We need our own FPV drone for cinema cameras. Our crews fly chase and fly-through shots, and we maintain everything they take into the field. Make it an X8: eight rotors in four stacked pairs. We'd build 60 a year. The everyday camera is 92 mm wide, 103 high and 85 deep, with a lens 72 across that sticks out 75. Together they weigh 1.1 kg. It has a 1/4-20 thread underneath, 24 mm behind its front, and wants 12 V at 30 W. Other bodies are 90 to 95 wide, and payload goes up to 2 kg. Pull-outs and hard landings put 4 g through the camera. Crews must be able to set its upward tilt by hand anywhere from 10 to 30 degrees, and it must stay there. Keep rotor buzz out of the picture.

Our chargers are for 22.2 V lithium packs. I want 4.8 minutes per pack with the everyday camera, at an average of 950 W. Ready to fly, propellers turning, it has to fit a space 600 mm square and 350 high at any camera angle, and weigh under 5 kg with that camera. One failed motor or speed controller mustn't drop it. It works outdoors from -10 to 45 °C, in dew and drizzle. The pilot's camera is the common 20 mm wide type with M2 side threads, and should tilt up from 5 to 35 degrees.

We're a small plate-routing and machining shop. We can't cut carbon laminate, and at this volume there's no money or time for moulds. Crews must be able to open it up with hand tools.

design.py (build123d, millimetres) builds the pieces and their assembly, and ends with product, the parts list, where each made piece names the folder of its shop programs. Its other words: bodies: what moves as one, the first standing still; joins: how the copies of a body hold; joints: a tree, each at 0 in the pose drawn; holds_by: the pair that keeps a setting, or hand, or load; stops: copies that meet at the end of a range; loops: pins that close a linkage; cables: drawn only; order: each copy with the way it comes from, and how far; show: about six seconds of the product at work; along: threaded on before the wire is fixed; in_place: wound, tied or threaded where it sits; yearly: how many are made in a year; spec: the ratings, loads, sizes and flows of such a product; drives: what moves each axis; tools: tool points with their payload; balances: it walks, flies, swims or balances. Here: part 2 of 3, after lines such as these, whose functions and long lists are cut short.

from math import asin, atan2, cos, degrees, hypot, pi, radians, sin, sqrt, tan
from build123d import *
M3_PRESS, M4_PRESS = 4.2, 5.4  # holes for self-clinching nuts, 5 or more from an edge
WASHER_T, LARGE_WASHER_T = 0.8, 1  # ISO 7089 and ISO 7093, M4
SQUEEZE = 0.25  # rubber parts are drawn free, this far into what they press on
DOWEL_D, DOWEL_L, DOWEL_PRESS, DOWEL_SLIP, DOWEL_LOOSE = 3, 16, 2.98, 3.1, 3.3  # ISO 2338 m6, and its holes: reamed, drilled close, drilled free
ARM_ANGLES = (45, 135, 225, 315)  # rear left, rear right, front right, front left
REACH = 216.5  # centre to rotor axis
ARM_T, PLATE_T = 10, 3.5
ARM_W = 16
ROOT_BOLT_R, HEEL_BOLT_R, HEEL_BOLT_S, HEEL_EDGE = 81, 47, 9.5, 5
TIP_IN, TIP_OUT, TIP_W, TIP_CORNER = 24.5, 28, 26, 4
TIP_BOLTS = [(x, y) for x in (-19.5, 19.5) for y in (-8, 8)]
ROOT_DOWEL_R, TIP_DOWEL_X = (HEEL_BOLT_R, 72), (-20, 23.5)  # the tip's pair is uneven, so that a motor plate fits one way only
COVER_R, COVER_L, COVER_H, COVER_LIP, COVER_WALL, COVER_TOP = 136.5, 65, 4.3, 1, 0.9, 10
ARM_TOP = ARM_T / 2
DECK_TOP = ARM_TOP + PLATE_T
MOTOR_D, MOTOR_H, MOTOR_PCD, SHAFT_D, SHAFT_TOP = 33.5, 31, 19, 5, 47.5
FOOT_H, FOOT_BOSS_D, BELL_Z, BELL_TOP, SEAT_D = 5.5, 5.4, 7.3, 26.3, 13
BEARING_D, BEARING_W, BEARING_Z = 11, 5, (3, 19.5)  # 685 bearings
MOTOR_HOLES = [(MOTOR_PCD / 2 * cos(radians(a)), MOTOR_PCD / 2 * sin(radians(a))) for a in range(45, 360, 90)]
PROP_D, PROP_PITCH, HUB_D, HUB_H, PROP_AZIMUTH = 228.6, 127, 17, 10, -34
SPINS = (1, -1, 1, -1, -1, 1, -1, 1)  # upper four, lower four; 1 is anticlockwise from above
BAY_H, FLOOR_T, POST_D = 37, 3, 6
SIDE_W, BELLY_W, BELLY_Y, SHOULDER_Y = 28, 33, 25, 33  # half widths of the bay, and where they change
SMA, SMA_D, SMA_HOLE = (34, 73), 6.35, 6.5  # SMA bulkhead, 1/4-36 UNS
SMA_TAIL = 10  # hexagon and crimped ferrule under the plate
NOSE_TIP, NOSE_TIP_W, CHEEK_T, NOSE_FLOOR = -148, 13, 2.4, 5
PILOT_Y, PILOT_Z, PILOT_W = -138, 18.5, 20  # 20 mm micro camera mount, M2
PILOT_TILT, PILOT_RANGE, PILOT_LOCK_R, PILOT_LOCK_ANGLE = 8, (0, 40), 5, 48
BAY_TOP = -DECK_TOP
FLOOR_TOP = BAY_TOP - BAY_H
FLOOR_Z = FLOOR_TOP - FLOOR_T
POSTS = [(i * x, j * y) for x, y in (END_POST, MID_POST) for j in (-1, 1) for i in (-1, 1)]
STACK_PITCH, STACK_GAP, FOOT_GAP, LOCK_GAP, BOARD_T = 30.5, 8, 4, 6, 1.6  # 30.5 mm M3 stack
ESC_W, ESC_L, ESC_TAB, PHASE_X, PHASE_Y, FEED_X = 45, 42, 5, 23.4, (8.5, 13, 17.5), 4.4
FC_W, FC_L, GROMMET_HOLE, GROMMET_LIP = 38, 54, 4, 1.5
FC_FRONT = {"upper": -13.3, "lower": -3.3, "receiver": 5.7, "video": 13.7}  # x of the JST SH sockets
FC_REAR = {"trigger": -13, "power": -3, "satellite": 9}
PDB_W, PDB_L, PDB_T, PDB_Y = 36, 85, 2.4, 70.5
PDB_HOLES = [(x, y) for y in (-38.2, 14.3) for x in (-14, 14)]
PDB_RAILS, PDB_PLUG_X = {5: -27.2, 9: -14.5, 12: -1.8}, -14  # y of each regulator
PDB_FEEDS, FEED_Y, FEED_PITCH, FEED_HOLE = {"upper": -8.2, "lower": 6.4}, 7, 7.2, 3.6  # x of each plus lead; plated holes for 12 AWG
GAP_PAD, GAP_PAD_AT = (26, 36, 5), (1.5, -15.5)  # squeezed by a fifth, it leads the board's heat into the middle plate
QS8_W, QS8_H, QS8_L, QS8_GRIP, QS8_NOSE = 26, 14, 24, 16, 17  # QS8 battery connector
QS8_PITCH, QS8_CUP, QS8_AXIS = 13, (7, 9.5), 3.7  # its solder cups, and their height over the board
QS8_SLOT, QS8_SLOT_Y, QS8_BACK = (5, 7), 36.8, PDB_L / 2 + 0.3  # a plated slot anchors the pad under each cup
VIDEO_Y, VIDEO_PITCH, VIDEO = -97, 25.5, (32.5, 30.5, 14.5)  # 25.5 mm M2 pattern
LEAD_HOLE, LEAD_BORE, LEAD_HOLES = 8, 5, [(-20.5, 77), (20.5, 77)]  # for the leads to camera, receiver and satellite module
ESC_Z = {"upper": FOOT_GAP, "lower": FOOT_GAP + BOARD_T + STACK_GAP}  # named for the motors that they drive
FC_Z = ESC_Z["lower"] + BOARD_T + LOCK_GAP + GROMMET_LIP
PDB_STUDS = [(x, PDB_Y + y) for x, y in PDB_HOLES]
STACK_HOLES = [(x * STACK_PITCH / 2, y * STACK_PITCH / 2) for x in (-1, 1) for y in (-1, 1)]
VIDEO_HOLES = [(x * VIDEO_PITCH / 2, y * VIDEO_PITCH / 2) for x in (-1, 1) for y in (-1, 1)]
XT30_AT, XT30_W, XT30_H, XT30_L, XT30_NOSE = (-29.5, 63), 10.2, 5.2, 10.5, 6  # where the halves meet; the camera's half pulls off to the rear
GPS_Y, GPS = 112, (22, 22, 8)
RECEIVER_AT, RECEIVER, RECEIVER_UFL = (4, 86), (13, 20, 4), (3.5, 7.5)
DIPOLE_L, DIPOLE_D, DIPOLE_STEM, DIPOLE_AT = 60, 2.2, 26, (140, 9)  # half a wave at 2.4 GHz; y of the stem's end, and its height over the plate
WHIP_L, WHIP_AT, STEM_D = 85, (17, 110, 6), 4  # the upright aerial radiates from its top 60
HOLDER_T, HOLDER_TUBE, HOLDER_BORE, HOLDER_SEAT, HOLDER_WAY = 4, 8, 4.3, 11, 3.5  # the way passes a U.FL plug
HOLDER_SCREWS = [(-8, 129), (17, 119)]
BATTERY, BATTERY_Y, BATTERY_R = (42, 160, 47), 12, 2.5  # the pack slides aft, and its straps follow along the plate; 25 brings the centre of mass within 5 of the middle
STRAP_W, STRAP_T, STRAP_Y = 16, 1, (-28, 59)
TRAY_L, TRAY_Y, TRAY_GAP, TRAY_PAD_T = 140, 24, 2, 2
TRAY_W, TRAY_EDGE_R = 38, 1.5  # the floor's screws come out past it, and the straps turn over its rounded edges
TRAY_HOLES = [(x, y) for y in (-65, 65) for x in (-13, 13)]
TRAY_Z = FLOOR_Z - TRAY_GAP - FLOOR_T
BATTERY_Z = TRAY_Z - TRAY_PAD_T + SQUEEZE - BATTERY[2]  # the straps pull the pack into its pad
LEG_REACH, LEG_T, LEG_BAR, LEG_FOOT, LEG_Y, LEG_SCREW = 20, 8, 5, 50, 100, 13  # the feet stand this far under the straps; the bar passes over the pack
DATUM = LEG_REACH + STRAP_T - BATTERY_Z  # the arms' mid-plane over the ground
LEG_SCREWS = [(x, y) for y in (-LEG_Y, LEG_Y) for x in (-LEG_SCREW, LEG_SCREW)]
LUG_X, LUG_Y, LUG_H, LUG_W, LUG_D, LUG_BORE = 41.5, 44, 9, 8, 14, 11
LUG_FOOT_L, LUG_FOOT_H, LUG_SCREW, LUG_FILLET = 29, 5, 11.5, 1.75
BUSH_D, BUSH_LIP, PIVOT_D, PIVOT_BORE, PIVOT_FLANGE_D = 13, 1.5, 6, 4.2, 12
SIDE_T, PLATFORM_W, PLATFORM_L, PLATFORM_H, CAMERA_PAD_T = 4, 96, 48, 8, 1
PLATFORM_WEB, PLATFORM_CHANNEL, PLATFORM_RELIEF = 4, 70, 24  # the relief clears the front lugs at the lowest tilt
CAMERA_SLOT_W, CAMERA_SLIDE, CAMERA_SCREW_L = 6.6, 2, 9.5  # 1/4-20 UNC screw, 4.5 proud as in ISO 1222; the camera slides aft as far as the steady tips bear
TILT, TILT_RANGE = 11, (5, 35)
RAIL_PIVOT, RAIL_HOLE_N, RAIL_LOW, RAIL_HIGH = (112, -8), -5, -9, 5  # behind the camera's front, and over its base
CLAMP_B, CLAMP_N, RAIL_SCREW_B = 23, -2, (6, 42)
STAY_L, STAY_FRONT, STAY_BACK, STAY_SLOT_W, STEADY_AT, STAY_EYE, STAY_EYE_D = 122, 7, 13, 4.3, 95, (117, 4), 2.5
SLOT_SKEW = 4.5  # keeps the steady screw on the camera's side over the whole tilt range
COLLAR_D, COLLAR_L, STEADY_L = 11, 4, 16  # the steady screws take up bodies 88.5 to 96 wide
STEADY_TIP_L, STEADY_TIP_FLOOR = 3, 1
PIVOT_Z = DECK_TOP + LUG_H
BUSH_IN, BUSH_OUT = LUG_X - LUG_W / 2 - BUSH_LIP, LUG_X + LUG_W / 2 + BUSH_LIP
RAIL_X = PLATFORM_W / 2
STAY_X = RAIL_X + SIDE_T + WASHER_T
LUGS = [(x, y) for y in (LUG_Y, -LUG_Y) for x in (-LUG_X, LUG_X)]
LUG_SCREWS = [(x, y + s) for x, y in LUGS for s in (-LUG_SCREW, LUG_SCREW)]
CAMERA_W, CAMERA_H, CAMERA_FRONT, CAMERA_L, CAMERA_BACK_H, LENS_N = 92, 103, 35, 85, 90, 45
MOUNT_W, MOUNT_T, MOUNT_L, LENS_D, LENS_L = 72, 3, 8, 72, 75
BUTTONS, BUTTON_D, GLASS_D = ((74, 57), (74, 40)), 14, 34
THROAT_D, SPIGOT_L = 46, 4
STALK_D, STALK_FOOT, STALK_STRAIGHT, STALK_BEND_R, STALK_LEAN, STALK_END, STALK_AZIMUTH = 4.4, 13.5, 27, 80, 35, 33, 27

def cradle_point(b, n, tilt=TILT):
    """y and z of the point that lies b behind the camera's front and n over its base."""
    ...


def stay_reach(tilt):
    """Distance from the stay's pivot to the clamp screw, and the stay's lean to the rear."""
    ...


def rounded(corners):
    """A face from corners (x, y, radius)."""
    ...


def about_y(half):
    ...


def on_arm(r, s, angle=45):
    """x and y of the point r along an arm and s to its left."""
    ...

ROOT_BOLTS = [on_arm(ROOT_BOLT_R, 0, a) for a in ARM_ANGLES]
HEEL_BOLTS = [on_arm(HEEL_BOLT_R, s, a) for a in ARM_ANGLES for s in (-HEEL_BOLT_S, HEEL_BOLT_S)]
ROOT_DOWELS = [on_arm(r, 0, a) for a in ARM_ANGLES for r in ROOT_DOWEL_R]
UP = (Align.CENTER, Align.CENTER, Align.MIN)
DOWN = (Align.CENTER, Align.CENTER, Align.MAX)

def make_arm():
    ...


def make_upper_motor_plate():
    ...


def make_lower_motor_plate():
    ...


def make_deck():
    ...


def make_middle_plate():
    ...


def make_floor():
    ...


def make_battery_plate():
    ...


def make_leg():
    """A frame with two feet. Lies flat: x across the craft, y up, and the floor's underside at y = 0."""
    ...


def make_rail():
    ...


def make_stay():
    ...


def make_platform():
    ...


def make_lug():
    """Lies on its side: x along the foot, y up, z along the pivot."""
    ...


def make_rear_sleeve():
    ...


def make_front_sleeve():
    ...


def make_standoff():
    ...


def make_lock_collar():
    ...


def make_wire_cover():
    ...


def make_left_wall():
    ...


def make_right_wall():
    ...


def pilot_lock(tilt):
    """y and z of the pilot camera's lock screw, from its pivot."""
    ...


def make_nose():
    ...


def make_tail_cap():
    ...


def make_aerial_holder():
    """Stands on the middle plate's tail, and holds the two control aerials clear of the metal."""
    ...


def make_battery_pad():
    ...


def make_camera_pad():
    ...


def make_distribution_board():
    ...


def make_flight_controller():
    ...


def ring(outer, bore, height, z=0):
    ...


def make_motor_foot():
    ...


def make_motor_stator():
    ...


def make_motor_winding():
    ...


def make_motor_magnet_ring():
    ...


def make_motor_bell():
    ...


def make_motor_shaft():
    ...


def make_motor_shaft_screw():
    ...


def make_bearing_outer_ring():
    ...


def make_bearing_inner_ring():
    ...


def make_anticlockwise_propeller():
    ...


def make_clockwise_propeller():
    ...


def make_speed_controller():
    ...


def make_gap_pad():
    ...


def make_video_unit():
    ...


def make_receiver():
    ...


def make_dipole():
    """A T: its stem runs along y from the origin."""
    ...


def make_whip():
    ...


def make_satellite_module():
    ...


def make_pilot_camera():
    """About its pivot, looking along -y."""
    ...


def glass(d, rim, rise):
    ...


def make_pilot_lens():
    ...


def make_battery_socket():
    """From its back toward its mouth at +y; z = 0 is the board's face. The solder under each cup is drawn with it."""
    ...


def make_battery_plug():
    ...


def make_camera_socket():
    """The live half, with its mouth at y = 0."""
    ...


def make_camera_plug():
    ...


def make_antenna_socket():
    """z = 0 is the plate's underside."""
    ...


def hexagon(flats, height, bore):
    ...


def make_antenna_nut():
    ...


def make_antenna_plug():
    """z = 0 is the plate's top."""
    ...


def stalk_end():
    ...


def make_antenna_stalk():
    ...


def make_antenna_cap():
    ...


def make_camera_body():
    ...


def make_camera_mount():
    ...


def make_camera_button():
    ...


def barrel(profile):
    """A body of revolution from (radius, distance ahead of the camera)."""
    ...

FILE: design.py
def make_lens_bayonet():
    r, back = THROAT_D / 2, -SPIGOT_L - 1.5
    with BuildPart() as bayonet:
        add(barrel([(r - 3, back), (r, back), (r, MOUNT_L), (30, MOUNT_L), (31, MOUNT_L + 1), (31, 16), (30, 17), (r - 3, 17)]))
        with BuildSketch(Plane.XZ.offset(back)):
            with PolarLocations(r - 0.5, 3):
                Rectangle(4, 12)  # claws behind the mount
        extrude(amount=1.5)
    return bayonet.part


def make_lens_barrel():
    r = LENS_D / 2
    with BuildPart() as lens:
        add(barrel([(0, 4), (THROAT_D / 2 - 3, 4), (THROAT_D / 2 - 3, 17), (29, 17), (29, 19), (30.3, 19.5), (30.3, 28), (29, 28.5), (29, 36), (30.3, 36.5), (30.3, 56), (29.5, 57), (29.5, 61), (r - 1, 68), (r, 69), (r, LENS_L - 0.6), (r - 0.6, LENS_L),
                    (r - 2.5, LENS_L), (r - 2.5, LENS_L - 4), (r - 8, LENS_L - 6), (18.5, LENS_L - 6), (GLASS_D / 2, LENS_L - 9.5), (GLASS_D / 2, LENS_L - 14), (0, LENS_L - 14)]))
        for start, length in ((20.5, 6.5), (38.5, 16)):  # ribbed aperture and focus rings
            with BuildSketch(Plane.XZ.offset(start)):
                with PolarLocations(30.3, 48):
                    Rectangle(1.2, 1.6)
            extrude(amount=length, mode=Mode.SUBTRACT)
    return lens.part


def make_lens_index_ring():
    return barrel([(29, 30), (30, 30), (30, 34.5), (29, 34.5)])


def make_lens_glass():
    return glass(GLASS_D, 4.5, 5)


# Bought: battery and straps

def make_battery():
    with BuildPart() as battery:
        Box(*BATTERY, align=UP)
        fillet(battery.edges(), BATTERY_R)
        for side in (-1, 1):  # the end caps show as seams through the sleeve
            with BuildSketch(Plane.XZ.offset(side * (BATTERY[1] / 2 - 8))):
                with Locations((0, BATTERY[2] / 2)):
                    Rectangle(BATTERY[0] + 2, BATTERY[2] + 2)
                    RectangleRounded(BATTERY[0] - 0.8, BATTERY[2] - 0.8, BATTERY_R, mode=Mode.SUBTRACT)
            extrude(amount=0.4, both=True, mode=Mode.SUBTRACT)
        extrude(battery_window(), -0.8, mode=Mode.SUBTRACT)
    return battery.part


def battery_window():
    """The shrink sleeve ends short of the pack's front."""
    with BuildSketch(Plane.XZ.offset(BATTERY[1] / 2)) as window:
        with Locations((0, BATTERY[2] / 2)):
            RectangleRounded(30, 36, 11)
    return window.sketch


def make_battery_end_pad():
    with BuildPart() as pad:
        extrude(battery_window(), -0.8)
    return pad.part


def make_strap():
    height = TRAY_Z + FLOOR_T - BATTERY_Z
    shoulder, edge = (BATTERY[0] / 2 - BATTERY_R, BATTERY[2] - BATTERY_R), (TRAY_W / 2 - TRAY_EDGE_R, height - TRAY_EDGE_R)
    inward, rise = shoulder[0] - edge[0], edge[1] - shoulder[1]
    lean = asin((BATTERY_R - TRAY_EDGE_R) / hypot(inward, rise)) + atan2(inward, rise)  # from the pack's shoulder in to the plate's edge
    with BuildPart() as strap:
        for grow, mode in ((STRAP_T, Mode.ADD), (0, Mode.SUBTRACT)):
            w, big, small = BATTERY[0] / 2 + grow, BATTERY_R + grow, TRAY_EDGE_R + grow
            half = [(w, -grow, big), (w, shoulder[1] + big * tan(lean / 2), big), (edge[0] + small * tan(pi / 4 - lean / 2), height + grow, small)]
            extrude(Plane.XZ * rounded(about_y(half)), STRAP_W / 2, both=True, mode=mode)
        with Locations((BATTERY[0] / 2 + STRAP_T, 0, height / 2)):
            Box(1.5, STRAP_W, 34, align=(Align.MIN, Align.CENTER, Align.CENTER))  # hook-and-loop lap
    return strap.part


# Bought: fasteners and soft parts

def screw(d, length, head_d, head_h, key, sunk=False):
    with BuildPart() as part:
        with BuildSketch(Plane.XZ):
            head = [(d / 2, -head_h), (head_d / 2, 0), (0, 0)] if sunk else [(d / 2, 0), (head_d / 2, 0), (head_d / 2, 0.9 * head_h), (head_d / 2 - 0.1 * head_h, head_h), (0, head_h)]
            Polygon((0, -length), (0.38 * d, -length), (d / 2, 0.12 * d - length), *head, align=None)
        revolve(axis=Axis.Z)
        with BuildSketch(Plane.XY.offset(0 if sunk else head_h)):
            RegularPolygon(key / 2, 6, major_radius=False)
        extrude(amount=-0.55 * head_h - 0.3 * sunk, mode=Mode.SUBTRACT)
    return part.part


def cap_screw(d, length):
    """ISO 4762"""
    return screw(d, length, {2: 3.8, 3: 5.5, 4: 7}[d], d, {2: 1.5, 3: 2.5, 4: 3}[d])


def sunk_screw(d, length):
    """ISO 10642"""
    return screw(d, length, 2.24 * d, 0.62 * d, {2: 1.3, 3: 2}[d], sunk=True)


def thumb_screw(length):
    """M4 with a knurled head, whose neck leaves room for fingers on the lock collar."""
    with BuildPart() as part:
        with BuildSketch(Plane.XZ):
            Polygon((0, -length), (1.55, -length), (2, 0.48 - length), (2, 0), (4, 0), (4, 6), (8, 6), (8, 9.5), (0, 9.5), align=None)
        revolve(axis=Axis.Z)
    return part.part


def press_stud(d, length):
    """Its head lies flush in the plate's far face, at z = 0."""
    with BuildPart() as stud:
        Cylinder(d / 2, length, align=UP)
        chamfer(stud.edges().group_by(Axis.Z)[-1], 0.12 * d)
    return stud.part


def make_dowel():
    with BuildPart() as dowel:
        Cylinder(DOWEL_D / 2, DOWEL_L, align=UP)
        chamfer(dowel.edges().filter_by(GeomType.CIRCLE), 0.3)
    return dowel.part


def lock_nut(d):
    """ISO 10511"""
    flats, hexagon_h, height = {3: (5.5, 2.4, 4), 4: (7, 3.2, 5), 5: (8, 4.7, 6.2)}[d]
    with BuildPart() as nut:
        Cylinder(0.47 * flats, height, align=UP)
        fillet(nut.edges().group_by(Axis.Z)[-1], 0.07 * flats)
        add(hexagon(flats, hexagon_h, d))
        Hole(d / 2)
    return nut.part


def make_wing_nut():
    """M4, with its wings along y."""
    with BuildPart() as nut:
        Cylinder(4, 5, align=UP)
        with BuildSketch(Plane.YZ):
            Polygon(*about_y([(2, 1), (6, 2.5), (10, 7), (9.5, 10.5), (7, 10.5), (3.5, 5)]), align=None)
        extrude(amount=0.9, both=True)
        Hole(4 / 2)
    return nut.part


def press_nut(d):
    shank, body, height = {3: (M3_PRESS, 6.3, 1.5), 4: (M4_PRESS, 7.9, 2)}[d]
    with BuildPart() as nut:
        Cylinder(body / 2, height, align=UP)
        Cylinder(shank / 2, 0.9, align=DOWN)
        Hole(d / 2)
    return nut.part


def make_damper():
    """Half of a pair; its lip lies on z = 0 and its neck points down into the lug."""
    with BuildPart() as damper:
        Cylinder(BUSH_D / 2, BUSH_LIP, align=UP)
        Cylinder((LUG_BORE + SQUEEZE) / 2, LUG_W / 2 - 0.2, align=DOWN)
        Hole((PIVOT_D - SQUEEZE) / 2)
    return damper.part


def grommet(hole, bore, panel):
    with BuildPart() as part:
        Cylinder(hole / 2 + 1, GROMMET_LIP, align=DOWN)
        Cylinder(hole / 2, panel, align=UP)
        with Locations((0, 0, panel)):
            Cylinder(hole / 2 + 1, GROMMET_LIP, align=UP)
        Hole(bore / 2)
    return part.part


def make_board_grommet():
    return grommet(GROMMET_HOLE, 3.1, BOARD_T)


def make_lead_grommet():
    with BuildPart() as part:
        add(grommet(LEAD_HOLE, LEAD_BORE, PLATE_T))
        Box(0.2, LEAD_HOLE, 4 * PLATE_T, align=(Align.CENTER, Align.MAX, Align.CENTER), mode=Mode.SUBTRACT)  # slit, to go over the leads
    return part.part


def make_steady_tip():
    with BuildPart() as tip:
        Cylinder(3.5, STEADY_TIP_L, align=UP)
        fillet(tip.edges().group_by(Axis.Z)[0], 0.8)
        with Locations((0, 0, STEADY_TIP_L)):
            Hole((4 - SQUEEZE) / 2, STEADY_TIP_L - STEADY_TIP_FLOOR)
    return tip.part


# Places
CRAFT = Pos(0, 0, DATUM)
FLIP = Rot(180, 0, 0)
SIDES = (-1, 1)  # right, left
ARMS = [CRAFT * Rot(0, 0, a) for a in ARM_ANGLES]
FACES = ARMS + [arm * FLIP for arm in ARMS]  # each arm from above, then from below
MOTORS = [face * Pos(REACH, 0, DECK_TOP) for face in FACES]
PROPS = [Pos((motor * Pos(0, 0, MOTOR_H + HUB_H / 2)).position) * Rot(0, 0, PROP_AZIMUTH) for motor in MOTORS]
BAY = CRAFT * Pos(0, 0, FLOOR_TOP)
HUNG = CRAFT * Pos(0, 0, BAY_TOP) * Rot(0, 180, 0)
PDB = HUNG * Pos(0, PDB_Y, FOOT_GAP)
TAIL = CRAFT * Pos(0, 0, -ARM_TOP)
TRAY = CRAFT * Pos(0, TRAY_Y, TRAY_Z)
CRADLE = CRAFT * Pos(0, *cradle_point(0, 0)) * Rot(-TILT, 0, 0)
LENS = CRADLE * Pos(0, 0, LENS_N)
STAY = CRAFT * Pos(0, -LUG_Y, PIVOT_Z) * Rot(SLOT_SKEW - stay_reach(TILT)[1], 0, 0)
PILOT = BAY * Pos(0, PILOT_Y, PILOT_Z) * Rot(-PILOT_TILT, 0, 0)
ANTENNAS = [CRAFT * Pos(s * SMA[0], -SMA[1], -ARM_TOP) * Rot(0, 0, -90 + s * (90 - STALK_AZIMUTH)) for s in SIDES]
PIVOTS = [(s, CRAFT * Pos(0, y, PIVOT_Z)) for y in (LUG_Y, -LUG_Y) for s in SIDES]


def outward(side, x, y=0, z=0):
    """A place x from the middle on that side, whose z points away from the middle."""
    return Pos(side * x, y, z) * Rot(0, side * 90, 0)


if __name__ == "__main__":
    arm, cover, upper_plate, lower_plate = make_arm(), make_wire_cover(), make_upper_motor_plate(), make_lower_motor_plate()
    foot, stator, winding, magnets, bell, shaft, shaft_screw = make_motor_foot(), make_motor_stator(), make_motor_winding(), make_motor_magnet_ring(), make_motor_bell(), make_motor_shaft(), make_motor_shaft_screw()
    outer_ring, inner_ring, left_hand, right_hand = make_bearing_outer_ring(), make_bearing_inner_ring(), make_clockwise_propeller(), make_anticlockwise_propeller()
    standoff, lug, damper, rail, stay, collar, tip = make_standoff(), make_lug(), make_damper(), make_rail(), make_stay(), make_lock_collar(), make_steady_tip()
    rear_sleeve, front_sleeve, esc, board_grommet, strap, button = make_rear_sleeve(), make_front_sleeve(), make_speed_controller(), make_board_grommet(), make_strap(), make_camera_button()
    sma, sma_nut, sma_plug, stalk, cap = make_antenna_socket(), make_antenna_nut(), make_antenna_plug(), make_antenna_stalk(), make_antenna_cap()
    m2x5, m3x8, m3x10, m3x20, m4x25, m4x30 = (cap_screw(*size) for size in ((2, 5), (3, 8), (3, 10), (3, 20), (4, 25), (4, 30)))
    stud_m3x16, stud_m3x35, stud_m4x16 = (press_stud(*size) for size in ((3, 16), (3, 35), (4, 16)))
    dowel, steady_screw, large_washer = make_dowel(), thumb_screw(STEADY_L), ring(12, 4.3, LARGE_WASHER_T)
    sunk_m2x6, sunk_m3x10, lock_spacer = sunk_screw(2, 6), sunk_screw(3, 10), hexagon(5.5, LOCK_GAP, 3)
    m3_nut, m4_nut, m5_nut, m3_press, m4_press, washer = lock_nut(3), lock_nut(4), lock_nut(5), press_nut(3), press_nut(4), ring(9, 4.3, WASHER_T)
    tray_spacer, foot_spacer, stack_spacer = (ring(6, 3.2, h) for h in (TRAY_GAP, FOOT_GAP, STACK_GAP))
    leg, wing_nut = make_leg(), make_wing_nut()
    flat = Plane.YZ.location
    assembly = Compound(children=[
        CRAFT * Pos(0, 0, BAY_TOP) * make_middle_plate(),  # Middle plate
        CRAFT * Pos(0, 0, ARM_TOP) * make_deck(),  # Deck
        *[at * Pos(0, 0, -ARM_TOP) * arm for at in ARMS],  # Arm
        *[CRAFT * Pos(x, y, BAY_TOP) * dowel for x, y in ROOT_DOWELS],  # Root dowel
        *[at * Pos(REACH + x, 0, -DOWEL_L / 2) * dowel for at in ARMS for x in TIP_DOWEL_X],  # Tip dowel
        *[CRAFT * Pos(x, y, DECK_TOP) * m4x25 for x, y in ROOT_BOLTS],  # Root bolt
        *[CRAFT * Pos(x, y, BAY_TOP) * FLIP * m4_nut for x, y in ROOT_BOLTS],  # Root nut
        *[CRAFT * Pos(x, y, DECK_TOP) * m3x20 for x, y in HEEL_BOLTS],  # Heel screw, thread lock
        *[CRAFT * Pos(x, y, BAY_TOP) * FLIP * m3_press for x, y in HEEL_BOLTS],  # Heel press nut
        *[at * Pos(COVER_R, 0, ARM_TOP) * cover for at in FACES],  # Wire cover
        *[at * Pos(0, 0, -PLATE_T) * upper_plate for at in MOTORS[:4]],  # Upper motor plate
        *[at * Pos(0, 0, -PLATE_T) * lower_plate for at in MOTORS[4:]],  # Lower motor plate
        *[at * Pos(x, y) * m3x20 for at in MOTORS[:4] for x, y in TIP_BOLTS],  # Tip screw, thread lock
        *[at * Pos(x, y) * m3_press for at in MOTORS[4:] for x, y in TIP_BOLTS],  # Tip press nut
        *[at * Pos(x, y, -PLATE_T) * FLIP * m3x8 for at in MOTORS for x, y in MOTOR_HOLES],  # Motor screw, thread lock
        *[at * foot for at in MOTORS],  # Motor foot
        *[at * stator for at in MOTORS],  # Motor stator
        *[at * winding for at in MOTORS],  # Motor winding
        *[at * Pos(0, 0, z) * outer_ring for at in MOTORS for z in BEARING_Z],  # Motor bearing outer ring
        *[at * Pos(0, 0, z) * inner_ring for at in MOTORS for z in BEARING_Z],  # Motor bearing inner ring
        *[at * magnets for at in MOTORS],  # Motor magnet ring
        *[at * bell for at in MOTORS],  # Motor bell
        *[at * shaft for at in MOTORS],  # Motor shaft
        *[at * shaft_screw for at in MOTORS],  # Motor shaft retainer
        *[at * right_hand for at, spin in zip(PROPS, SPINS) if spin > 0],  # Propeller CCW
        *[at * left_hand for at, spin in zip(PROPS, SPINS) if spin < 0],  # Propeller CW
        *[at * Pos(0, 0, MOTOR_H + HUB_H) * m5_nut for at in MOTORS],  # Shaft lock nut
        *[BAY * Pos(x, y) * standoff for x, y in POSTS],  # Standoff
        *[CRAFT * Pos(x, y, -ARM_TOP) * m3x8 for x, y in POSTS],  # Standoff screw, thread lock
        BAY * make_left_wall(),  # Left wall
        BAY * make_right_wall(),  # Right wall
        BAY * make_nose(),  # Nose
        BAY * make_tail_cap(),  # Tail cap
        PILOT * make_pilot_camera(),  # Pilot camera
        PILOT * Pos(0, -9.5, 0) * make_pilot_lens(),  # Pilot camera lens
        *[PILOT * outward(s, PILOT_W / 2 + CHEEK_T, y, z) * m2x5 for y, z in ((0, 0), pilot_lock(0)) for s in SIDES],  # Pilot camera screw, thread lock
        CRAFT * Pos(0, 0, FLOOR_Z) * make_floor(),  # Floor
        *[CRAFT * Pos(x, y, FLOOR_Z) * FLIP * sunk_m3x10 for x, y in POSTS],  # Floor screw, thread lock
        *[CRAFT * Pos(0, y, FLOOR_Z) * Rot(90, 0, 0) * leg for y in (-LEG_Y, LEG_Y)],  # Leg
        *[CRAFT * Pos(x, y, FLOOR_TOP) * m3x8 for x, y in LEG_SCREWS],  # Leg screw, thread lock
        *[HUNG * Pos(x, y, -PLATE_T) * stud_m3x35 for x, y in STACK_HOLES],  # Stack stud
        *[HUNG * Pos(x, y, -PLATE_T) * stud_m3x16 for x, y in PDB_STUDS],  # Board stud
        *[HUNG * Pos(x, y) * foot_spacer for x, y in STACK_HOLES + PDB_STUDS],  # Board spacer
        *[HUNG * Pos(0, 0, z) * esc for z in ESC_Z.values()],  # Speed controller
        *[HUNG * Pos(x, y, ESC_Z["upper"] + BOARD_T) * stack_spacer for x, y in STACK_HOLES],  # Stack spacer
        *[HUNG * Pos(x, y, ESC_Z["lower"] + BOARD_T) * lock_spacer for x, y in STACK_HOLES],  # Threaded spacer, thread lock
        HUNG * Pos(0, 0, FC_Z) * make_flight_controller(),  # Flight controller board
        *[HUNG * Pos(x, y, FC_Z) * board_grommet for x, y in STACK_HOLES],  # Board grommet
        *[HUNG * Pos(x, y, FC_Z + BOARD_T + GROMMET_LIP) * m3_nut for x, y in STACK_HOLES],  # Stack nut
        PDB * make_distribution_board(),  # Distribution board
        PDB * Pos(*GAP_PAD_AT) * make_gap_pad(),  # Thermal pad
        *[PDB * Pos(x, y, PDB_T) * m3_nut for x, y in PDB_HOLES],  # Board nut
        PDB * Pos(0, QS8_BACK, PDB_T) * make_battery_socket(),  # Battery socket
        PDB * Pos(0, QS8_BACK + QS8_L, PDB_T) * make_battery_plug(),  # Battery plug
        HUNG * Pos(0, VIDEO_Y) * make_video_unit(),  # Video unit
        *[CRAFT * Pos(x, VIDEO_Y + y, -ARM_TOP) * sunk_m2x6 for x, y in VIDEO_HOLES],  # Video unit screw, thread lock
        TAIL * Pos(*RECEIVER_AT) * make_receiver(),  # Receiver
        TAIL * make_aerial_holder(),  # Aerial holder
        *[TAIL * Pos(x, y, HOLDER_T) * m3x8 for x, y in HOLDER_SCREWS],  # Holder screw, thread lock
        TAIL * Pos(0, *DIPOLE_AT) * make_dipole(),  # Level control aerial
        TAIL * Pos(*WHIP_AT) * make_whip(),  # Upright control aerial
        TAIL * Pos(0, GPS_Y) * make_satellite_module(),  # Satellite module
        CRAFT * Pos(*XT30_AT, DECK_TOP) * make_camera_socket(),  # Camera socket
        CRAFT * Pos(*XT30_AT, DECK_TOP) * make_camera_plug(),  # Camera plug
        *[CRAFT * Pos(x, y, BAY_TOP) * make_lead_grommet() for x, y in LEAD_HOLES],  # Lead grommet
        *[at * Pos(0, 0, -PLATE_T) * sma for at in ANTENNAS],  # Antenna socket
        *[at * sma_nut for at in ANTENNAS],  # Antenna socket nut
        *[at * sma_plug for at in ANTENNAS],  # Antenna plug
        *[at * stalk for at in ANTENNAS],  # Antenna stalk
        *[at * stalk_end() * cap for at in ANTENNAS],  # Antenna cap
        TRAY * make_battery_plate(),  # Battery plate
        *[TRAY * Pos(x, y, FLOOR_T) * tray_spacer for x, y in TRAY_HOLES],  # Battery plate spacer
        *[TRAY * Pos(x, y) * FLIP * sunk_m3x10 for x, y in TRAY_HOLES],  # Battery plate screw, thread lock
        *[BAY * Pos(x, TRAY_Y + y) * m3_press for x, y in TRAY_HOLES],  # Floor press nut
        TRAY * Pos(0, 0, -TRAY_PAD_T) * make_battery_pad(),  # Battery pad
        CRAFT * Pos(0, BATTERY_Y, BATTERY_Z) * make_battery(),  # Battery
        CRAFT * Pos(0, BATTERY_Y, BATTERY_Z) * make_battery_end_pad(),  # Battery end pad
        *[CRAFT * Pos(0, y, BATTERY_Z) * strap for y in STRAP_Y],  # Battery strap
        *[CRAFT * Pos(x, y, DECK_TOP) * flat * lug for x, y in LUGS],  # Lug
        *[CRAFT * Pos(x, y, DECK_TOP + LUG_FOOT_H) * m3x8 for x, y in LUG_SCREWS],  # Lug screw, thread lock
        *[CRAFT * Pos(x, y, PIVOT_Z) * outward(s, LUG_W / 2) * damper for x, y in LUGS for s in SIDES],  # Damper
        *[at * outward(s, BUSH_OUT) * FLIP * rear_sleeve for s, at in PIVOTS[:2]],  # Rear sleeve
        *[at * outward(s, BUSH_OUT) * FLIP * front_sleeve for s, at in PIVOTS[2:]],  # Front sleeve
        *[at * outward(s, RAIL_X + SIDE_T) * m4x25 for s, at in PIVOTS[:2]],  # Rear pivot bolt
        *[at * outward(s, STAY_X + SIDE_T) * m4x30 for s, at in PIVOTS[2:]],  # Front pivot bolt
        *[at * outward(s, BUSH_IN) * FLIP * large_washer for s, at in PIVOTS],  # Pivot washer
        *[at * outward(s, BUSH_IN - LARGE_WASHER_T) * FLIP * m4_nut for s, at in PIVOTS],  # Pivot nut
        CRADLE * Pos(0, 0, -CAMERA_PAD_T - PLATFORM_H) * make_platform(),  # Platform
        CRADLE * Pos(0, 0, -CAMERA_PAD_T) * make_camera_pad(),  # Camera pad
        *[CRADLE * Pos(s * (RAIL_X + SIDE_T / 2) - SIDE_T / 2, 0, 0) * flat * rail for s in SIDES],  # Rail
        *[CRADLE * outward(s, RAIL_X + SIDE_T, b, RAIL_HOLE_N) * m3x10 for s in SIDES for b in RAIL_SCREW_B],  # Rail screw, thread lock
        *[STAY * Plane((s * (STAY_X + SIDE_T / 2) + SIDE_T / 2, 0, 0), x_dir=(0, 0, 1), z_dir=(-1, 0, 0)).location * stay for s in SIDES],  # Stay
        *[CRADLE * outward(s, RAIL_X, CLAMP_B, CLAMP_N) * stud_m4x16 for s in SIDES],  # Clamp stud
        *[CRADLE * outward(s, x, CLAMP_B, CLAMP_N) * washer for x in (STAY_X - WASHER_T, STAY_X + SIDE_T) for s in SIDES],  # Clamp washer
        *[CRADLE * outward(s, STAY_X + SIDE_T + WASHER_T, CLAMP_B, CLAMP_N) * wing_nut for s in SIDES],  # Clamp nut
        *[STAY * outward(s, STAY_X, 0, STEADY_AT) * FLIP * m4_press for s in SIDES],  # Stay press nut
        *[STAY * outward(s, CAMERA_W / 2 - SQUEEZE + STEADY_TIP_FLOOR + STEADY_L, 0, STEADY_AT) * steady_screw for s in SIDES],  # Steady screw
        *[STAY * outward(s, STAY_X + SIDE_T, 0, STEADY_AT) * collar for s in SIDES],  # Lock collar
        *[STAY * outward(s, CAMERA_W / 2 - SQUEEZE, 0, STEADY_AT) * tip for s in SIDES],  # Steady tip
        CRADLE * make_camera_body(),  # Camera body
        LENS * make_camera_mount(),  # Camera lens mount
        *[CRADLE * outward(-1, CAMERA_W / 2 - 1, b, n) * button for b, n in BUTTONS],  # Camera button
        LENS * make_lens_bayonet(),  # Lens bayonet
        LENS * make_lens_barrel(),  # Lens barrel
        LENS * make_lens_index_ring(),  # Lens index ring
        LENS * Pos(0, 14 - LENS_L, 0) * make_lens_glass(),  # Lens glass
        CRADLE * Pos(0, PLATFORM_L / 2, -CAMERA_PAD_T - PLATFORM_WEB) * FLIP * screw(6.35, CAMERA_SCREW_L, 11, 3.4, 4),  # Camera screw
    ])


def copies(name, *numbers):
    return [f"{name}-{n}" for n in numbers]


def first(name, count):
    return copies(name, *range(1, count + 1))


def share(name, index, each):
    """The copies that belong to the index-th arm, motor or lug."""
    return copies(name, *range(index * each + 1, (index + 1) * each + 1))


def thread(male, d, pitch, start, end):
    return {"male": male, "d": d, "pitch": pitch, "from": list(start), "to": list(end)}


def made(folder, material, finish, **more):
    return {"folder": folder, "material": material, "finish": finish, **more}


def bought(name, material, finish, grams, **more):
    return {"bought": name, "material": material, "finish": finish, "grams": grams, **more}


def standard(name):
    return {"bought": name, "finish": "stainless steel"}


def put(names, way, travel=60):
    return {"put": names, "from": list(way), "travel": travel}


def lead(d, finish, corners, place=CRAFT, radius=None):
    """A cable along straight runs, with a bend at each corner."""
    points = [(place * Pos(c)).position for c in corners]
    ways = [(b - a).normalized() for a, b in zip(points, points[1:])]
    through = [(points[0], ways[0])]
    for k, corner in enumerate(points[1:-1]):
        back = (radius or 3.3 * d) * tan(radians(ways[k].get_angle(ways[k + 1])) / 2)
        through += [(corner - ways[k] * back, ways[k]), (corner + ways[k + 1] * back, ways[k + 1])]
    through.append((points[-1], ways[-1]))
    return {"d": d, "finish": finish, "through": [["frame", list(p), list(w)] for p, w in through]}


def phase_wire(sx, sy, level, k):
    """Wire k of the motor on the arm toward (sx, sy), above (level 1) or below (-1), from its winding to its pad on the controller's edge."""
    s, y, on_top = (k - 1) * WIRE_PITCH, PHASE_Y[k], ARM_TOP + WIRE_D / 2 + 0.4
    along = [(REACH - 11, s, DECK_TOP + FOOT_H - 0.2), (REACH - TIP_IN - 2, s, DECK_TOP + 2.6), (REACH - TIP_IN - 14, s, on_top), (COVER_R - COVER_L / 2 - 2, s, on_top)]
    if level > 0:
        along += [(96 - 3 * k, -ARM_W / 2 - 3.6 + 0.6 * k, on_top), (ROOT_BOLT_R + 3 - 2 * k, -ARM_W / 2 - 5 + 0.8 * k, (k - 1) * 2.7)]
        inner = [(50, y, (k - 1) * 2), (PHASE_X, y, 0), (PHASE_X, y, BAY_TOP - ESC_Z["upper"] - BOARD_T)]
    else:
        z = DECK_TOP + WIRE_D / 2 + 0.3
        along += [(ROOT_BOLT_R + 11, s - 5.5, z + 0.3), (ROOT_BOLT_R, s - 9.5, z)]
        inner = [(50, y, -z), (BELLY_W - 4, y, -z), (PHASE_X, y, BAY_TOP - ESC_Z["lower"] - BOARD_T)]
    corners = [(*on_arm(r, side), level * z) for r, side, z in along] + inner
    return lead(WIRE_D, "black silicone", [(sx * x, sy * y, z) for x, y, z in corners])


def feed_wire(level, minus):
    """12 AWG: it stands in its hole in the distribution board, arches over the regulators, and lies on the speed controller's tab."""
    x, y, tab = PDB_FEEDS[level] + minus * FEED_PITCH, PDB_Y + FEED_Y, ESC_Z[level] + BOARD_T + FEED_D / 2
    corners = [(x, y, PDB_TOP), (x, y, FEED_ARCH[level]), (FEED_X if minus else -FEED_X, (ESC_L + ESC_TAB) / 2, tab)]
    return lead(FEED_D, "black silicone" if minus else "red silicone", corners, HUNG, 3.1 * FEED_D)


def camera_lead(d, finish, on_camera, then):
    """A lead that leaves the camera, and hangs slack down to the frame."""
    ahead = [["cradle", list((CRADLE * Pos(p)).position), list((CRADLE * Pos(w)).position - CRADLE.position)] for p, w in on_camera]
    return {"d": d, "finish": finish, "through": ahead + lead(d, finish, then)["through"]}


WIRE_D, WIRE_PITCH = 2.3, 2.5  # 18 AWG silicone
FEED_D, FEED_ARCH = 3.5, {"upper": 24.5, "lower": 28}
PLATE, BLACK_PLATE, PRINTED = "aluminium 7075-T6", "#202125 anodised", "#1c1d22 plastic"
MOTOR = "brushless outrunner motor 2814, 1100 KV, 25.2 V 45 A, sensorless, shaft 5"
CAMERA = "cinema camera 12 V 30 W with 12 mm f/2 lens"
PACK = "lithium polymer battery pack 6S 22.2 V 4.5 Ah 100C with balance lead"
AERIAL = "5.8 GHz circular antenna 125 mm, SMA"
PILOT_UNIT = "FPV pilot camera, 20 mm mount"
ROTORS = [f"{level} {arm} rotor" for level in ("upper", "lower") for arm in ("rear left", "rear right", "front right", "front left")]
PROP_COPIES = [f"Propeller {'CCW' if spin > 0 else 'CW'}-{SPINS[:k + 1].count(spin)}" for k, spin in enumerate(SPINS)]
MOTOR_PLATES = first("Upper motor plate", 4) + first("Lower motor plate", 4)

MOTOR_FIXED = [copies("Motor foot", k + 1) + copies("Motor stator", k + 1) + copies("Motor winding", k + 1) + share("Motor bearing outer ring", k, 2) for k in range(8)]
MOTOR_TURNING = [[f"Motor {part}-{k + 1}" for part in ("bell", "magnet ring", "shaft", "shaft retainer")] + share("Motor bearing inner ring", k, 2) for k in range(8)]
CAMERA_COPIES = ["Camera body-1", "Camera lens mount-1", *first("Camera button", 2), "Lens bayonet-1", "Lens barrel-1", "Lens index ring-1", "Lens glass-1"]
ABOVE, BELOW, AHEAD, BEHIND = (0, 0, 1), (0, 0, -1), (0, -1, 0), (0, 1, 0)
CAMERA_UP = (0, sin(radians(TILT)), cos(radians(TILT)))
CAMERA_DOWN = tuple(-v for v in CAMERA_UP)
ALONG_SLOT = list((STAY * Rot(-SLOT_SKEW, 0, 0) * Pos(0, 0, 1)).position - STAY.position)
FC_PLUG_Z, FC_PLUG_Y, PDB_TOP = FC_Z + BOARD_T + 1.5, FC_L / 2 - 0.5, FOOT_GAP + PDB_T
RAIL_PLUGS = {volts: (PDB_PLUG_X, PDB_Y + y, PDB_TOP + 6) for volts, y in PDB_RAILS.items()}
(HOLE_X, HOLE_Y), XT30_Z, SIGNAL_Z = LEAD_HOLES[1], DECK_TOP + XT30_H / 2, BAY_TOP - FC_PLUG_Z
PLUG_Y, PLUG_Z, PACK_END = PDB_Y + QS8_BACK + QS8_L + QS8_GRIP, BAY_TOP - PDB_TOP - QS8_AXIS, BATTERY_Y + BATTERY[1] / 2
VIDEO_FRONT, VIDEO_BACK = VIDEO_Y - VIDEO[1] / 2, VIDEO_Y + VIDEO[1] / 2
# The pilot camera's lead hangs in a loop behind the nose, which pays out as the camera tilts
PILOT_LOOP = [(0, VIDEO_FRONT - ahead, down) for ahead, down in ((0, 10), (4, 10), (4, 30), (12, 30), (12, 26))]
UFL_X, UFL_Y, UFL_Z = [RECEIVER_AT[0] + s * RECEIVER_UFL[0] for s in SIDES], RECEIVER_AT[1] + RECEIVER_UFL[1] + 1.2, RECEIVER[2] + 1.4

# Supply rails
#   22.2 V, 45 A in a hover, 130 A with all motors at rated torque and 200 A for seconds: battery, 10 AWG leads in the rotors' wash,
#     QS8 (150 A lasting, 300 A peak), distribution board, a 12 AWG pair to each speed controller
#   12 V, 2.5 A: distribution board, XT30 on the deck, cinema camera
#   9 V, 1.4 A: distribution board, video unit, and the pilot camera on its ribbon
#   5 V, 0.7 A: distribution board, flight controller (3.3 V on board), receiver and satellite module
# Upper motors: speed controller 1; lower motors: speed controller 2; 60 A a channel, DShot from the flight controller
# Each motor has three soldered 18 AWG wires in the rotors' wash: 25 A at rated torque, 45 A at peak
# The 22.2 V bus has no main fuse and the pack no protection chip, since either would drop the craft. Each speed controller's plus lead
# must still get its own fuse, which isn't drawn here. The flight controller reads volts and
# amps, limits the total to 200 A and warns of an empty pack; the regulators limit the current in the thin leads
# Control link: two 2.4 GHz aerials outside the frame, one level and one upright, each on its own coaxial lead to the diversity receiver
# No brakes or encoders: the controllers brake electrically and sense back-EMF. The radio's arming switch stops the drives; the QS8 isolates them
CABLES = [
    *[phase_wire(sx, sy, level, k) for sx in SIDES for sy in SIDES for level in SIDES for k in range(3)],
    lead(5, "red silicone", [(-QS8_PITCH / 2, PLUG_Y, PLUG_Z), (-QS8_PITCH / 2, PLUG_Y + 16.5, PLUG_Z), (4, PLUG_Y + 14, -43), (-9, PLUG_Y + 10, -63), (-12, PACK_END + 8, -80), (-12, PACK_END, -80)], radius=15),
    lead(5, "black silicone", [(QS8_PITCH / 2, PLUG_Y, PLUG_Z), (QS8_PITCH / 2, PLUG_Y + 16.5, PLUG_Z), (12, PLUG_Y + 15, -43), (0, PLUG_Y + 11, -66), (-2, PLUG_Y + 5, -86), (-8, PLUG_Y - 19, -100.7), (-10, PACK_END + 12, -100.7), (-10, PACK_END, -98)], radius=15),
    lead(2.6, "white silicone", [(-16, PACK_END, -73), (-17, PACK_END + 17, -77), (-17, PACK_END + 14, -95), (-16, PACK_END, -101)], radius=8),
    *[feed_wire(level, minus) for level in PDB_FEEDS for minus in (0, 1)],
    *[lead(1, "grey silicone", [(FC_FRONT[level], -FC_PLUG_Y, FC_PLUG_Z), (FC_FRONT[level], -FC_PLUG_Y - out, FC_PLUG_Z), (0, -FC_PLUG_Y - out, ESC_Z[level] + 3), (0, -ESC_L / 2, ESC_Z[level] + 3)], HUNG) for level, out in (("upper", 9), ("lower", 6))],
    lead(2, "grey silicone", [(FC_FRONT["receiver"], -FC_PLUG_Y, FC_PLUG_Z), (FC_FRONT["receiver"], -40, FC_PLUG_Z), (-4.5, -40, BAY_H - 4), (-4.5, 52, BAY_H - 4), (-15, 66, BAY_H - 3),
                                (-HOLE_X, HOLE_Y + 1, BAY_H - 3), (-HOLE_X, HOLE_Y + 1, -15), (-RECEIVER_AT[0] - 2, HOLE_Y + 1, -15), (-RECEIVER_AT[0] - 2, HOLE_Y + 1, -PLATE_T - RECEIVER[2])], HUNG, 6.1),
    lead(1.1, "black rubber", [(UFL_X[0], UFL_Y, UFL_Z), (UFL_X[0], UFL_Y + 4, UFL_Z), (-14, UFL_Y + 4, UFL_Z), (-14, 121, DIPOLE_AT[1]), (0, 127, DIPOLE_AT[1]), (0, *DIPOLE_AT)], TAIL),
    lead(1.1, "black rubber", [(UFL_X[1], UFL_Y, UFL_Z), (UFL_X[1], UFL_Y + 4, UFL_Z), (WHIP_AT[0], UFL_Y + 4, 1.5), (*WHIP_AT[:2], 1.5), WHIP_AT], TAIL),
    lead(1.5, "grey silicone", [(FC_FRONT["video"], -FC_PLUG_Y, FC_PLUG_Z), (FC_FRONT["video"], -50, FC_PLUG_Z), (8, -70, 8), (8, VIDEO_BACK, 8)], HUNG),
    lead(1.8, "red silicone", [RAIL_PLUGS[5], (PDB_PLUG_X, RAIL_PLUGS[5][1], FC_PLUG_Z), (FC_REAR["power"], 36, FC_PLUG_Z), (FC_REAR["power"], FC_PLUG_Y, FC_PLUG_Z)], HUNG),
    lead(1.8, "red silicone", [RAIL_PLUGS[9], (PDB_PLUG_X, RAIL_PLUGS[9][1], BAY_H - 4), (-8, 30, BAY_H - 4), (-8, -50, BAY_H - 4), (-8, -70, 8), (-8, VIDEO_BACK, 8)], HUNG),
    lead(2.4, "black silicone", [(-PDB_PLUG_X, RAIL_PLUGS[12][1], BAY_TOP - RAIL_PLUGS[12][2]), (-PDB_PLUG_X, RAIL_PLUGS[12][1], -38.5), (-HOLE_X - 0.9, HOLE_Y, -38.5), (-HOLE_X - 0.9, HOLE_Y, XT30_Z),
                                 (-12, 67.5, XT30_Z), (-12, XT30_AT[1] - XT30_L - 8, XT30_Z), (XT30_AT[0], XT30_AT[1] - XT30_L - 8, XT30_Z), (XT30_AT[0], XT30_AT[1] - XT30_L, XT30_Z)]),
    lead(2, "grey silicone", [(-FC_REAR["satellite"], FC_PLUG_Y, SIGNAL_Z), (-FC_REAR["satellite"], 36, SIGNAL_Z), (-16, 48, SIGNAL_Z), (-17, 68, -30), (1.3 - HOLE_X, HOLE_Y, -28), (1.3 - HOLE_X, HOLE_Y, 3),
                                (-7, 92, -3), (-7, GPS_Y - GPS[1] / 2, -3)]),
    *[lead(1.4, "black rubber", [(s * 12, VIDEO_BACK, 11), (s * 12, -SMA[1], 13), (s * SMA[0], -SMA[1], SMA_TAIL + 5), (s * SMA[0], -SMA[1], SMA_TAIL)], HUNG, 4.3) for s in SIDES],
    {"d": 1, "finish": "black rubber", "through": lead(1, "black rubber", PILOT_LOOP, HUNG)["through"] + [["pilot camera", list((PILOT * Pos(0, 7, 0)).position), list(AHEAD)]]},
]

product = {
    "name": "X8 coaxial cinema FPV drone",
    "yearly": 60,
    # It flies, and starts and lands on its legs
    "balances": True,
    "pieces": {
        # Arms, plates
        **{name: made(name.lower().replace(" ", "_"), PLATE, BLACK_PLATE) for name in ("Arm", "Upper motor plate", "Lower motor plate", "Floor", "Battery plate", "Rail", "Stay", "Lug")},
        "Deck": made("deck", PLATE, BLACK_PLATE, threads=[thread(False, 3, 0.5, (x, y, 0), (x, y, PLATE_T)) for x, y in LUG_SCREWS]),
        "Middle plate": made("middle_plate", PLATE, BLACK_PLATE, threads=[thread(False, 3, 0.5, (x, y, 0), (x, y, PLATE_T)) for x, y in HOLDER_SCREWS]),
        "Platform": made("platform", PLATE, BLACK_PLATE),
        "Leg": made("leg", PLATE, BLACK_PLATE, threads=[thread(False, 3, 0.5, (x, -LEG_BAR, 0), (x, 0, 0)) for x in (-LEG_SCREW, LEG_SCREW)]),
        **{name: made(name.lower().replace(" ", "_"), PLATE, BLACK_PLATE) for name in ("Standoff", "Rear sleeve", "Front sleeve", "Lock collar")},
        **{name: made(name.lower().replace(" ", "_"), "PA12", PRINTED) for name in ("Left wall", "Right wall", "Wire cover", "Aerial holder")},
        **{name: made(name.lower().replace(" ", "_"), "PA12", "#34353a plastic") for name in ("Nose", "Tail cap")},
        **{name: made(name.lower().replace(" ", "_"), "silicone", "black rubber") for name in ("Battery pad", "Camera pad")},
        "Distribution board": made("distribution_board", "FR4", "green plastic"),
        "Flight controller board": made("flight_controller", "FR4", "green plastic"),
        "Motor foot": bought(MOTOR, "aluminium 7075", "aluminium", 5.3, threads=[thread(False, 3, 0.5, (x, y, 0), (x, y, FOOT_H)) for x, y in MOTOR_HOLES]),
        "Motor stator": bought(MOTOR, "silicon steel", "dark grey paint", 25),
        "Motor winding": bought(MOTOR, "copper", "copper", 16),
        "Motor bearing outer ring": bought(MOTOR, "steel", "steel", 1.3),
        "Motor bearing inner ring": bought(MOTOR, "steel", "steel", 0.6),
        "Motor magnet ring": bought(MOTOR, "steel with neodymium magnets", "#3a3836 paint", 27),
        "Motor bell": bought(MOTOR, "aluminium 7075", "aluminium", 4.8),
        "Motor shaft": bought(MOTOR, "titanium", "steel", 3.7, threads=[thread(True, SHAFT_D, 0.8, (0, 0, MOTOR_H + HUB_H - 2), (0, 0, SHAFT_TOP))]),
        "Motor shaft retainer": bought(MOTOR, "steel", "steel", 0.8),
        "Propeller CCW": bought("propeller 9 x 5, two blades, anticlockwise", "PA6-GF30", "#1b1d24 plastic", 9),
        "Propeller CW": bought("propeller 9 x 5, two blades, clockwise", "PA6-GF30", "#1b1d24 plastic", 9),
        "Speed controller": bought("4-in-1 brushless speed controller 25.2 V 4 x 60 A, 30.5 mm", "FR4", "#23303f plastic", 24),
        "Thermal pad": bought("thermal pad, ultra-soft insulating gap filler 3 W/mK, 26 x 36 x 5", "silicone", "grey rubber", 12),
        "Video unit": bought("digital video transmitter 9 V 12 W", "aluminium", "dark grey paint", 28, threads=[thread(False, 2, 0.4, (x, y, 0), (x, y, 4)) for x, y in VIDEO_HOLES]),
        "Receiver": bought("radio control receiver 2.4 GHz 5 V, diversity, two U.FL aerial sockets, sleeved", "FR4", "black plastic", 2),
        "Level control aerial": bought("2.4 GHz T dipole antenna with coaxial lead, U.FL", "TPU", "black plastic", 2),
        "Upright control aerial": bought("2.4 GHz sleeve dipole antenna 4 x 85 with coaxial lead, U.FL", "TPU", "black plastic", 2),
        "Satellite module": bought("GPS module 5 V", "FR4", "black plastic", 8),
        "Pilot camera": bought(PILOT_UNIT, "aluminium", "black paint", 8, threads=[thread(False, 2, 0.4, (s * PILOT_W / 2, y, z), (s * (PILOT_W / 2 - 3.5), y, z)) for s in SIDES for y, z in ((0, 0), pilot_lock(0))]),
        "Pilot camera lens": bought(PILOT_UNIT, "glass", "#1a2140 plastic", 0.4),
        "Battery socket": bought("QS8 anti-spark connector, male, 150 A, 300 A peak", "PA6", "black plastic", 20),
        "Battery plug": bought("QS8 anti-spark connector, female, 150 A, 300 A peak", "PA6", "black plastic", 20),
        "Camera socket": bought("XT30 connector, female contacts, 15 A", "PA6", "#d9914a plastic", 1),
        "Camera plug": bought("XT30 connector, male contacts, 15 A", "PA6", "#d9914a plastic", 1),
        "Antenna socket": bought("SMA bulkhead socket with coaxial tail", "brass", "gold", 3.5, threads=[thread(True, SMA_D, 0.706, (0, 0, 0), (0, 0, 13))]),
        "Antenna socket nut": bought("SMA bulkhead nut 1/4-36", "brass", "gold", 0.6, threads=[thread(False, SMA_D, 0.706, (0, 0, 0), (0, 0, 3))]),
        "Antenna plug": bought(AERIAL, "brass", "gold", 2.5, threads=[thread(False, SMA_D, 0.706, (0, 0, 4.5), (0, 0, 13 - PLATE_T))]),
        "Antenna stalk": bought(AERIAL, "copper", "black plastic", 5),
        "Antenna cap": bought(AERIAL, "PC", "white plastic", 3),
        "Camera body": bought(CAMERA, "aluminium", "#383a41 paint", 750, threads=[thread(False, 6.35, 1.27, (0, PLATFORM_L / 2, 0), (0, PLATFORM_L / 2, 7)),
                                                                                   thread(False, THROAT_D + 10, 0.75, (0, 0, LENS_N), (0, SPIGOT_L, LENS_N))]),
        "Camera lens mount": bought(CAMERA, "aluminium", "black paint", 68, threads=[thread(True, THROAT_D + 10, 0.75, (0, 0, 0), (0, SPIGOT_L, 0))]),
        "Camera button": bought(CAMERA, "PC", "#7dff6e plastic", 1),
        "Lens bayonet": bought(CAMERA, "aluminium", "aluminium", 35, threads=[thread(False, THROAT_D - 6, 0.75, (0, -4, 0), (0, -17, 0))]),
        "Lens barrel": bought(CAMERA, "aluminium", "#16171b paint", 200, threads=[thread(True, THROAT_D - 6, 0.75, (0, -4, 0), (0, -17, 0))]),
        "Lens index ring": bought(CAMERA, "aluminium", "#a8201c paint", 2),
        "Lens glass": bought(CAMERA, "glass", "#14121f plastic", 8),
        "Camera screw": bought("camera screw 1/4-20 UNC x 9.5, nylon patch", "stainless steel 304", "stainless steel", 4.3, threads=[thread(True, 6.35, 1.27, (0, 0, 0), (0, 0, -CAMERA_SCREW_L))]),
        "Battery": bought(PACK, "lithium polymer", "#3b3f47 plastic", 680),
        "Battery end pad": bought(PACK, "PET", "#c9cbd0 plastic", 1),
        "Battery strap": bought("hook-and-loop battery strap 16 x 250", "fabric", "#2a2428 fabric", 5),
        "Damper": bought("flanged silicone gel damper bush 6 x 11, flange 13, 50 Shore 00 (G = 0.1 MPa), 13 N/mm radial", "silicone", "black rubber", 0.45),
        "Board grommet": bought("silicone board grommet M3 for a 4 mm hole", "silicone", "blue rubber", 0.1),
        "Lead grommet": bought("rubber grommet for an 8 mm hole, 8 x 5, 3.5 mm panel, slit", "rubber", "black rubber", 0.3),
        "Steady tip": bought("rubber screw tip cap M4", "rubber", "black rubber", 0.2),
        **{name: bought(f"aluminium round spacer M3 x {h:g}, plain, outside 6", "aluminium", "aluminium", round(0.055 * h, 2))
           for name, h in (("Battery plate spacer", TRAY_GAP), ("Board spacer", FOOT_GAP), ("Stack spacer", STACK_GAP))},
        "Threaded spacer, thread lock": bought("aluminium hexagon spacer M3 x 6, tapped through, 5.5 across flats", "aluminium", "aluminium", 0.3, threads=[thread(False, 3, 0.5, (0, 0, 0), (0, 0, LOCK_GAP))]),
        **{name: standard("ISO4762 M4x25") for name in ("Root bolt", "Rear pivot bolt")},
        "Steady screw": bought("knurled thumb screw M4 x 16, head 16 x 9.5", "stainless steel 304", "stainless steel", 9.5, threads=[thread(True, 4, 0.7, (0, 0, 0), (0, 0, -STEADY_L))]),
        "Clamp nut": bought("wing nut M4, 20 wide", "stainless steel 304", "stainless steel", 2.5, threads=[thread(False, 4, 0.7, (0, 0, 0), (0, 0, 5))]),
        **{f"{name} dowel": standard("ISO2338 3x16") for name in ("Root", "Tip")},
        **{f"{name} screw, thread lock": standard("ISO4762 M3x20") for name in ("Heel", "Tip")},
        **{f"{name} screw, thread lock": standard("ISO4762 M3x8") for name in ("Motor", "Standoff", "Lug", "Holder", "Leg")},
        **{f"{name} screw, thread lock": standard("ISO10642 M3x10") for name in ("Floor", "Battery plate")},
        "Front pivot bolt": standard("ISO4762 M4x30"),
        "Rail screw, thread lock": standard("ISO4762 M3x10"),
        "Pilot camera screw, thread lock": standard("ISO4762 M2x5"),
        "Video unit screw, thread lock": standard("ISO10642 M2x6"),
        **{name: standard("ISO10511 M3") for name in ("Stack nut", "Board nut")},
        **{name: standard("ISO10511 M4") for name in ("Root nut", "Pivot nut")},
        "Shaft lock nut": standard("ISO10511 M5"),
        # Hardened stainless nuts and studs (types SP and FH4), since plain ones do not clinch in 7075-T6
        **{f"{name} press nut": standard("CLINCH M3") for name in ("Heel", "Tip", "Floor")},
        "Stay press nut": standard("CLINCH M4"),
        **{f"{name} stud": standard(f"STUD {size}") for name, size in (("Stack", "M3x35"), ("Board", "M3x16"), ("Clamp", "M4x16"))},
        "Clamp washer": standard("ISO7089 M4"),
        "Pivot washer": bought("large washer ISO7093 M4, 12 x 1, stainless steel", "stainless steel 304", "stainless steel", 0.8),
    },
    "bodies": {
        "frame": ["Middle plate-1"],
        **{name: MOTOR_TURNING[k] + [PROP_COPIES[k], f"Shaft lock nut-{k + 1}"] for k, name in enumerate(ROTORS)},
        "cradle": ["Platform-1", "Camera pad-1", "Camera screw-1", *CAMERA_COPIES, *first("Rail", 2), *first("Rail screw, thread lock", 4), *first("Clamp stud", 2), *first("Clamp nut", 2), *first("Clamp washer", 4),
                   *first("Rear sleeve", 2), *first("Rear pivot bolt", 2), *first("Pivot washer", 2), *first("Pivot nut", 2)],
        **{f"{side} stay": [f"{name}-{n}" for name in ("Stay", "Stay press nut", "Steady screw", "Lock collar", "Steady tip", "Front sleeve", "Front pivot bolt")] + [f"Pivot washer-{n + 2}", f"Pivot nut-{n + 2}"]
           for n, side in ((1, "right"), (2, "left"))},
        "pilot camera": ["Pilot camera-1", "Pilot camera lens-1", *first("Pilot camera screw, thread lock", 4)],
    },
    "joins": [
        # Self-clinching nuts and studs are pressed in after anodising, and the plate flows into their undercut
        *[[name, "Middle plate-1", "press"] for name in first("Heel press nut", 8) + first("Stack stud", 4) + first("Board stud", 4) + first("Root dowel", 8)],
        *[[dowel, f"Arm-{k + 1}", "press"] for k in range(4) for dowel in share("Tip dowel", k, 2)],
        *[[f"Clamp stud-{n}", f"Rail-{n}", "press"] for n in (1, 2)],
        *[[nut, f"Lower motor plate-{k + 1}", "press"] for k in range(4) for nut in share("Tip press nut", k, 4)],
        *[[nut, "Floor-1", "press"] for nut in first("Floor press nut", 4)],
        *[[f"Stay press nut-{n}", f"Stay-{n}", "press"] for n in (1, 2)],
        *[[f"Steady tip-{n}", f"Steady screw-{n}", "press"] for n in (1, 2)],
        *[[f"Wire cover-{k + 1}", f"Arm-{k % 4 + 1}", "glue"] for k in range(8)],
        *[[damper, f"Lug-{k + 1}", "press"] for k in range(4) for damper in share("Damper", k, 2)],
        ["Lens glass-1", "Lens barrel-1", "glue"], ["Lens index ring-1", "Lens barrel-1", "glue"],
        *[[button, "Camera body-1", "press"] for button in first("Camera button", 2)],
        # Pads are self-adhesive, and radios and the camera socket sit on foam tape
        ["Thermal pad-1", "Middle plate-1", "glue"], ["Battery pad-1", "Battery plate-1", "glue"], ["Camera pad-1", "Platform-1", "glue"],
        ["Receiver-1", "Middle plate-1", "glue"], ["Satellite module-1", "Middle plate-1", "glue"], ["Camera socket-1", "Deck-1", "glue"], ["Battery end pad-1", "Battery-1", "glue"],
        *[[f"{name} control aerial-1", "Aerial holder-1", "glue"] for name in ("Level", "Upright")],
        # The plugs are on the battery's and the camera's leads; their sprung contacts hold them, and they are pulled by hand
        ["Battery socket-1", "Distribution board-1", "solder"], ["Battery plug-1", "Battery socket-1", "press"], ["Camera plug-1", "Camera socket-1", "press"],
        # The straps close by hook and loop
        *[[strap, held, "tie"] for strap in first("Battery strap", 2) for held in ("Battery-1", "Battery plate-1")],
    ],
    "joints": [
        *[{"name": name, "type": "hinge", "on": "frame", "moves": name, "at": list(MOTORS[k].position), "axis": [0, 0, SPINS[k]]} for k, name in enumerate(ROTORS)],
        {"name": "camera tilt", "type": "hinge", "on": "frame", "moves": "cradle", "at": [0, LUG_Y, DATUM + PIVOT_Z], "axis": [-1, 0, 0], "range": [t - TILT for t in TILT_RANGE], "holds_by": ["Clamp washer-3", "Stay-1"]},
        *[{"name": f"{side} stay swing", "type": "hinge", "on": "frame", "moves": f"{side} stay", "at": [s * LUG_X, -LUG_Y, DATUM + PIVOT_Z], "axis": [-1, 0, 0]} for s, side in zip(SIDES, ("right", "left"))],
        {"name": "pilot camera tilt", "type": "hinge", "on": "frame", "moves": "pilot camera", "at": list(PILOT.position), "axis": [-1, 0, 0], "range": [t - PILOT_TILT for t in PILOT_RANGE], "holds_by": ["Pilot camera screw, thread lock-3", "Nose-1"]},
    ],
    "loops": [{"between": [f"{side} stay", "cradle"], "type": "slot", "at": list((CRADLE * Pos(s * STAY_X, CLAMP_B, CLAMP_N)).position), "axis": [1, 0, 0], "along": ALONG_SLOT} for s, side in zip(SIDES, ("right", "left"))],
    "stops": [*[{"joint": "camera tilt", "at": t - TILT, "between": ["Clamp stud-1", "Stay-1"]} for t in TILT_RANGE],
              *[{"joint": "pilot camera tilt", "at": t - PILOT_TILT, "between": ["Pilot camera screw, thread lock-3", "Nose-1"]} for t in PILOT_RANGE]],
    # 1100 KV gives 8.7 mN m an amp: 25 A rated, 45 A peak. The top speed is reached in fast flight, where the propellers unload
    "drives": [{"joint": name, "by": [f"Motor stator-{k + 1}", f"Motor magnet ring-{k + 1}"], "rated": 0.22, "peak": 0.39, "speed": 18500 * 6} for k, name in enumerate(ROTORS)],
    "tools": [{"on": "Platform-1", "at": list((CRADLE * Pos(0, PLATFORM_L / 2, -CAMERA_PAD_T)).position), "payload_kg": 2}],
    "cables": CABLES + [
        camera_lead(3, "black rubber", [((-38, CAMERA_L, 54), (-0.1, 1, -0.5)), ((-41, CAMERA_L + 30, 31), (0.2, 1, -0.7))],
                    [(-27, XT30_AT[1] + XT30_L + 10, 28), (XT30_AT[0], XT30_AT[1] + XT30_L + 10, XT30_Z), (XT30_AT[0], XT30_AT[1] + XT30_L, XT30_Z)]),
        camera_lead(1.6, "#c9a0a4 silicone", [((-41, CAMERA_FRONT, 93), (-0.6, 1, -0.1)), ((-47.2, 50, 81), (0, 1, -1)), ((-47.5, 76, 54), (0, 0.9, -1)), ((-44, CAMERA_L + 8, 28), (0.6, 0.4, -1))],
                    [(-20, 56, 34), (HOLE_X, HOLE_Y - 1, 22), (HOLE_X, HOLE_Y - 1, SIGNAL_Z), (17, 69, SIGNAL_Z), (17, 45, SIGNAL_Z), (-FC_REAR["trigger"], 36, SIGNAL_Z), (-FC_REAR["trigger"], FC_PLUG_Y, SIGNAL_Z)]),
    ],
    "order": [
        put(["Middle plate-1"], ABOVE), put(first("Heel press nut", 8), BELOW), put(first("Stack stud", 4) + first("Board stud", 4) + first("Root dowel", 8), ABOVE),
        # One hand holds what comes from below while the other drives its screws
        *[step for n in range(1, 9) for step in (put([f"Standoff-{n}"], BELOW), put([f"Standoff screw, thread lock-{n}"], ABOVE))],
        *[step for n in (1, 2) for step in (put([f"Antenna socket-{n}"], BELOW), put([f"Antenna socket nut-{n}"], ABOVE))],
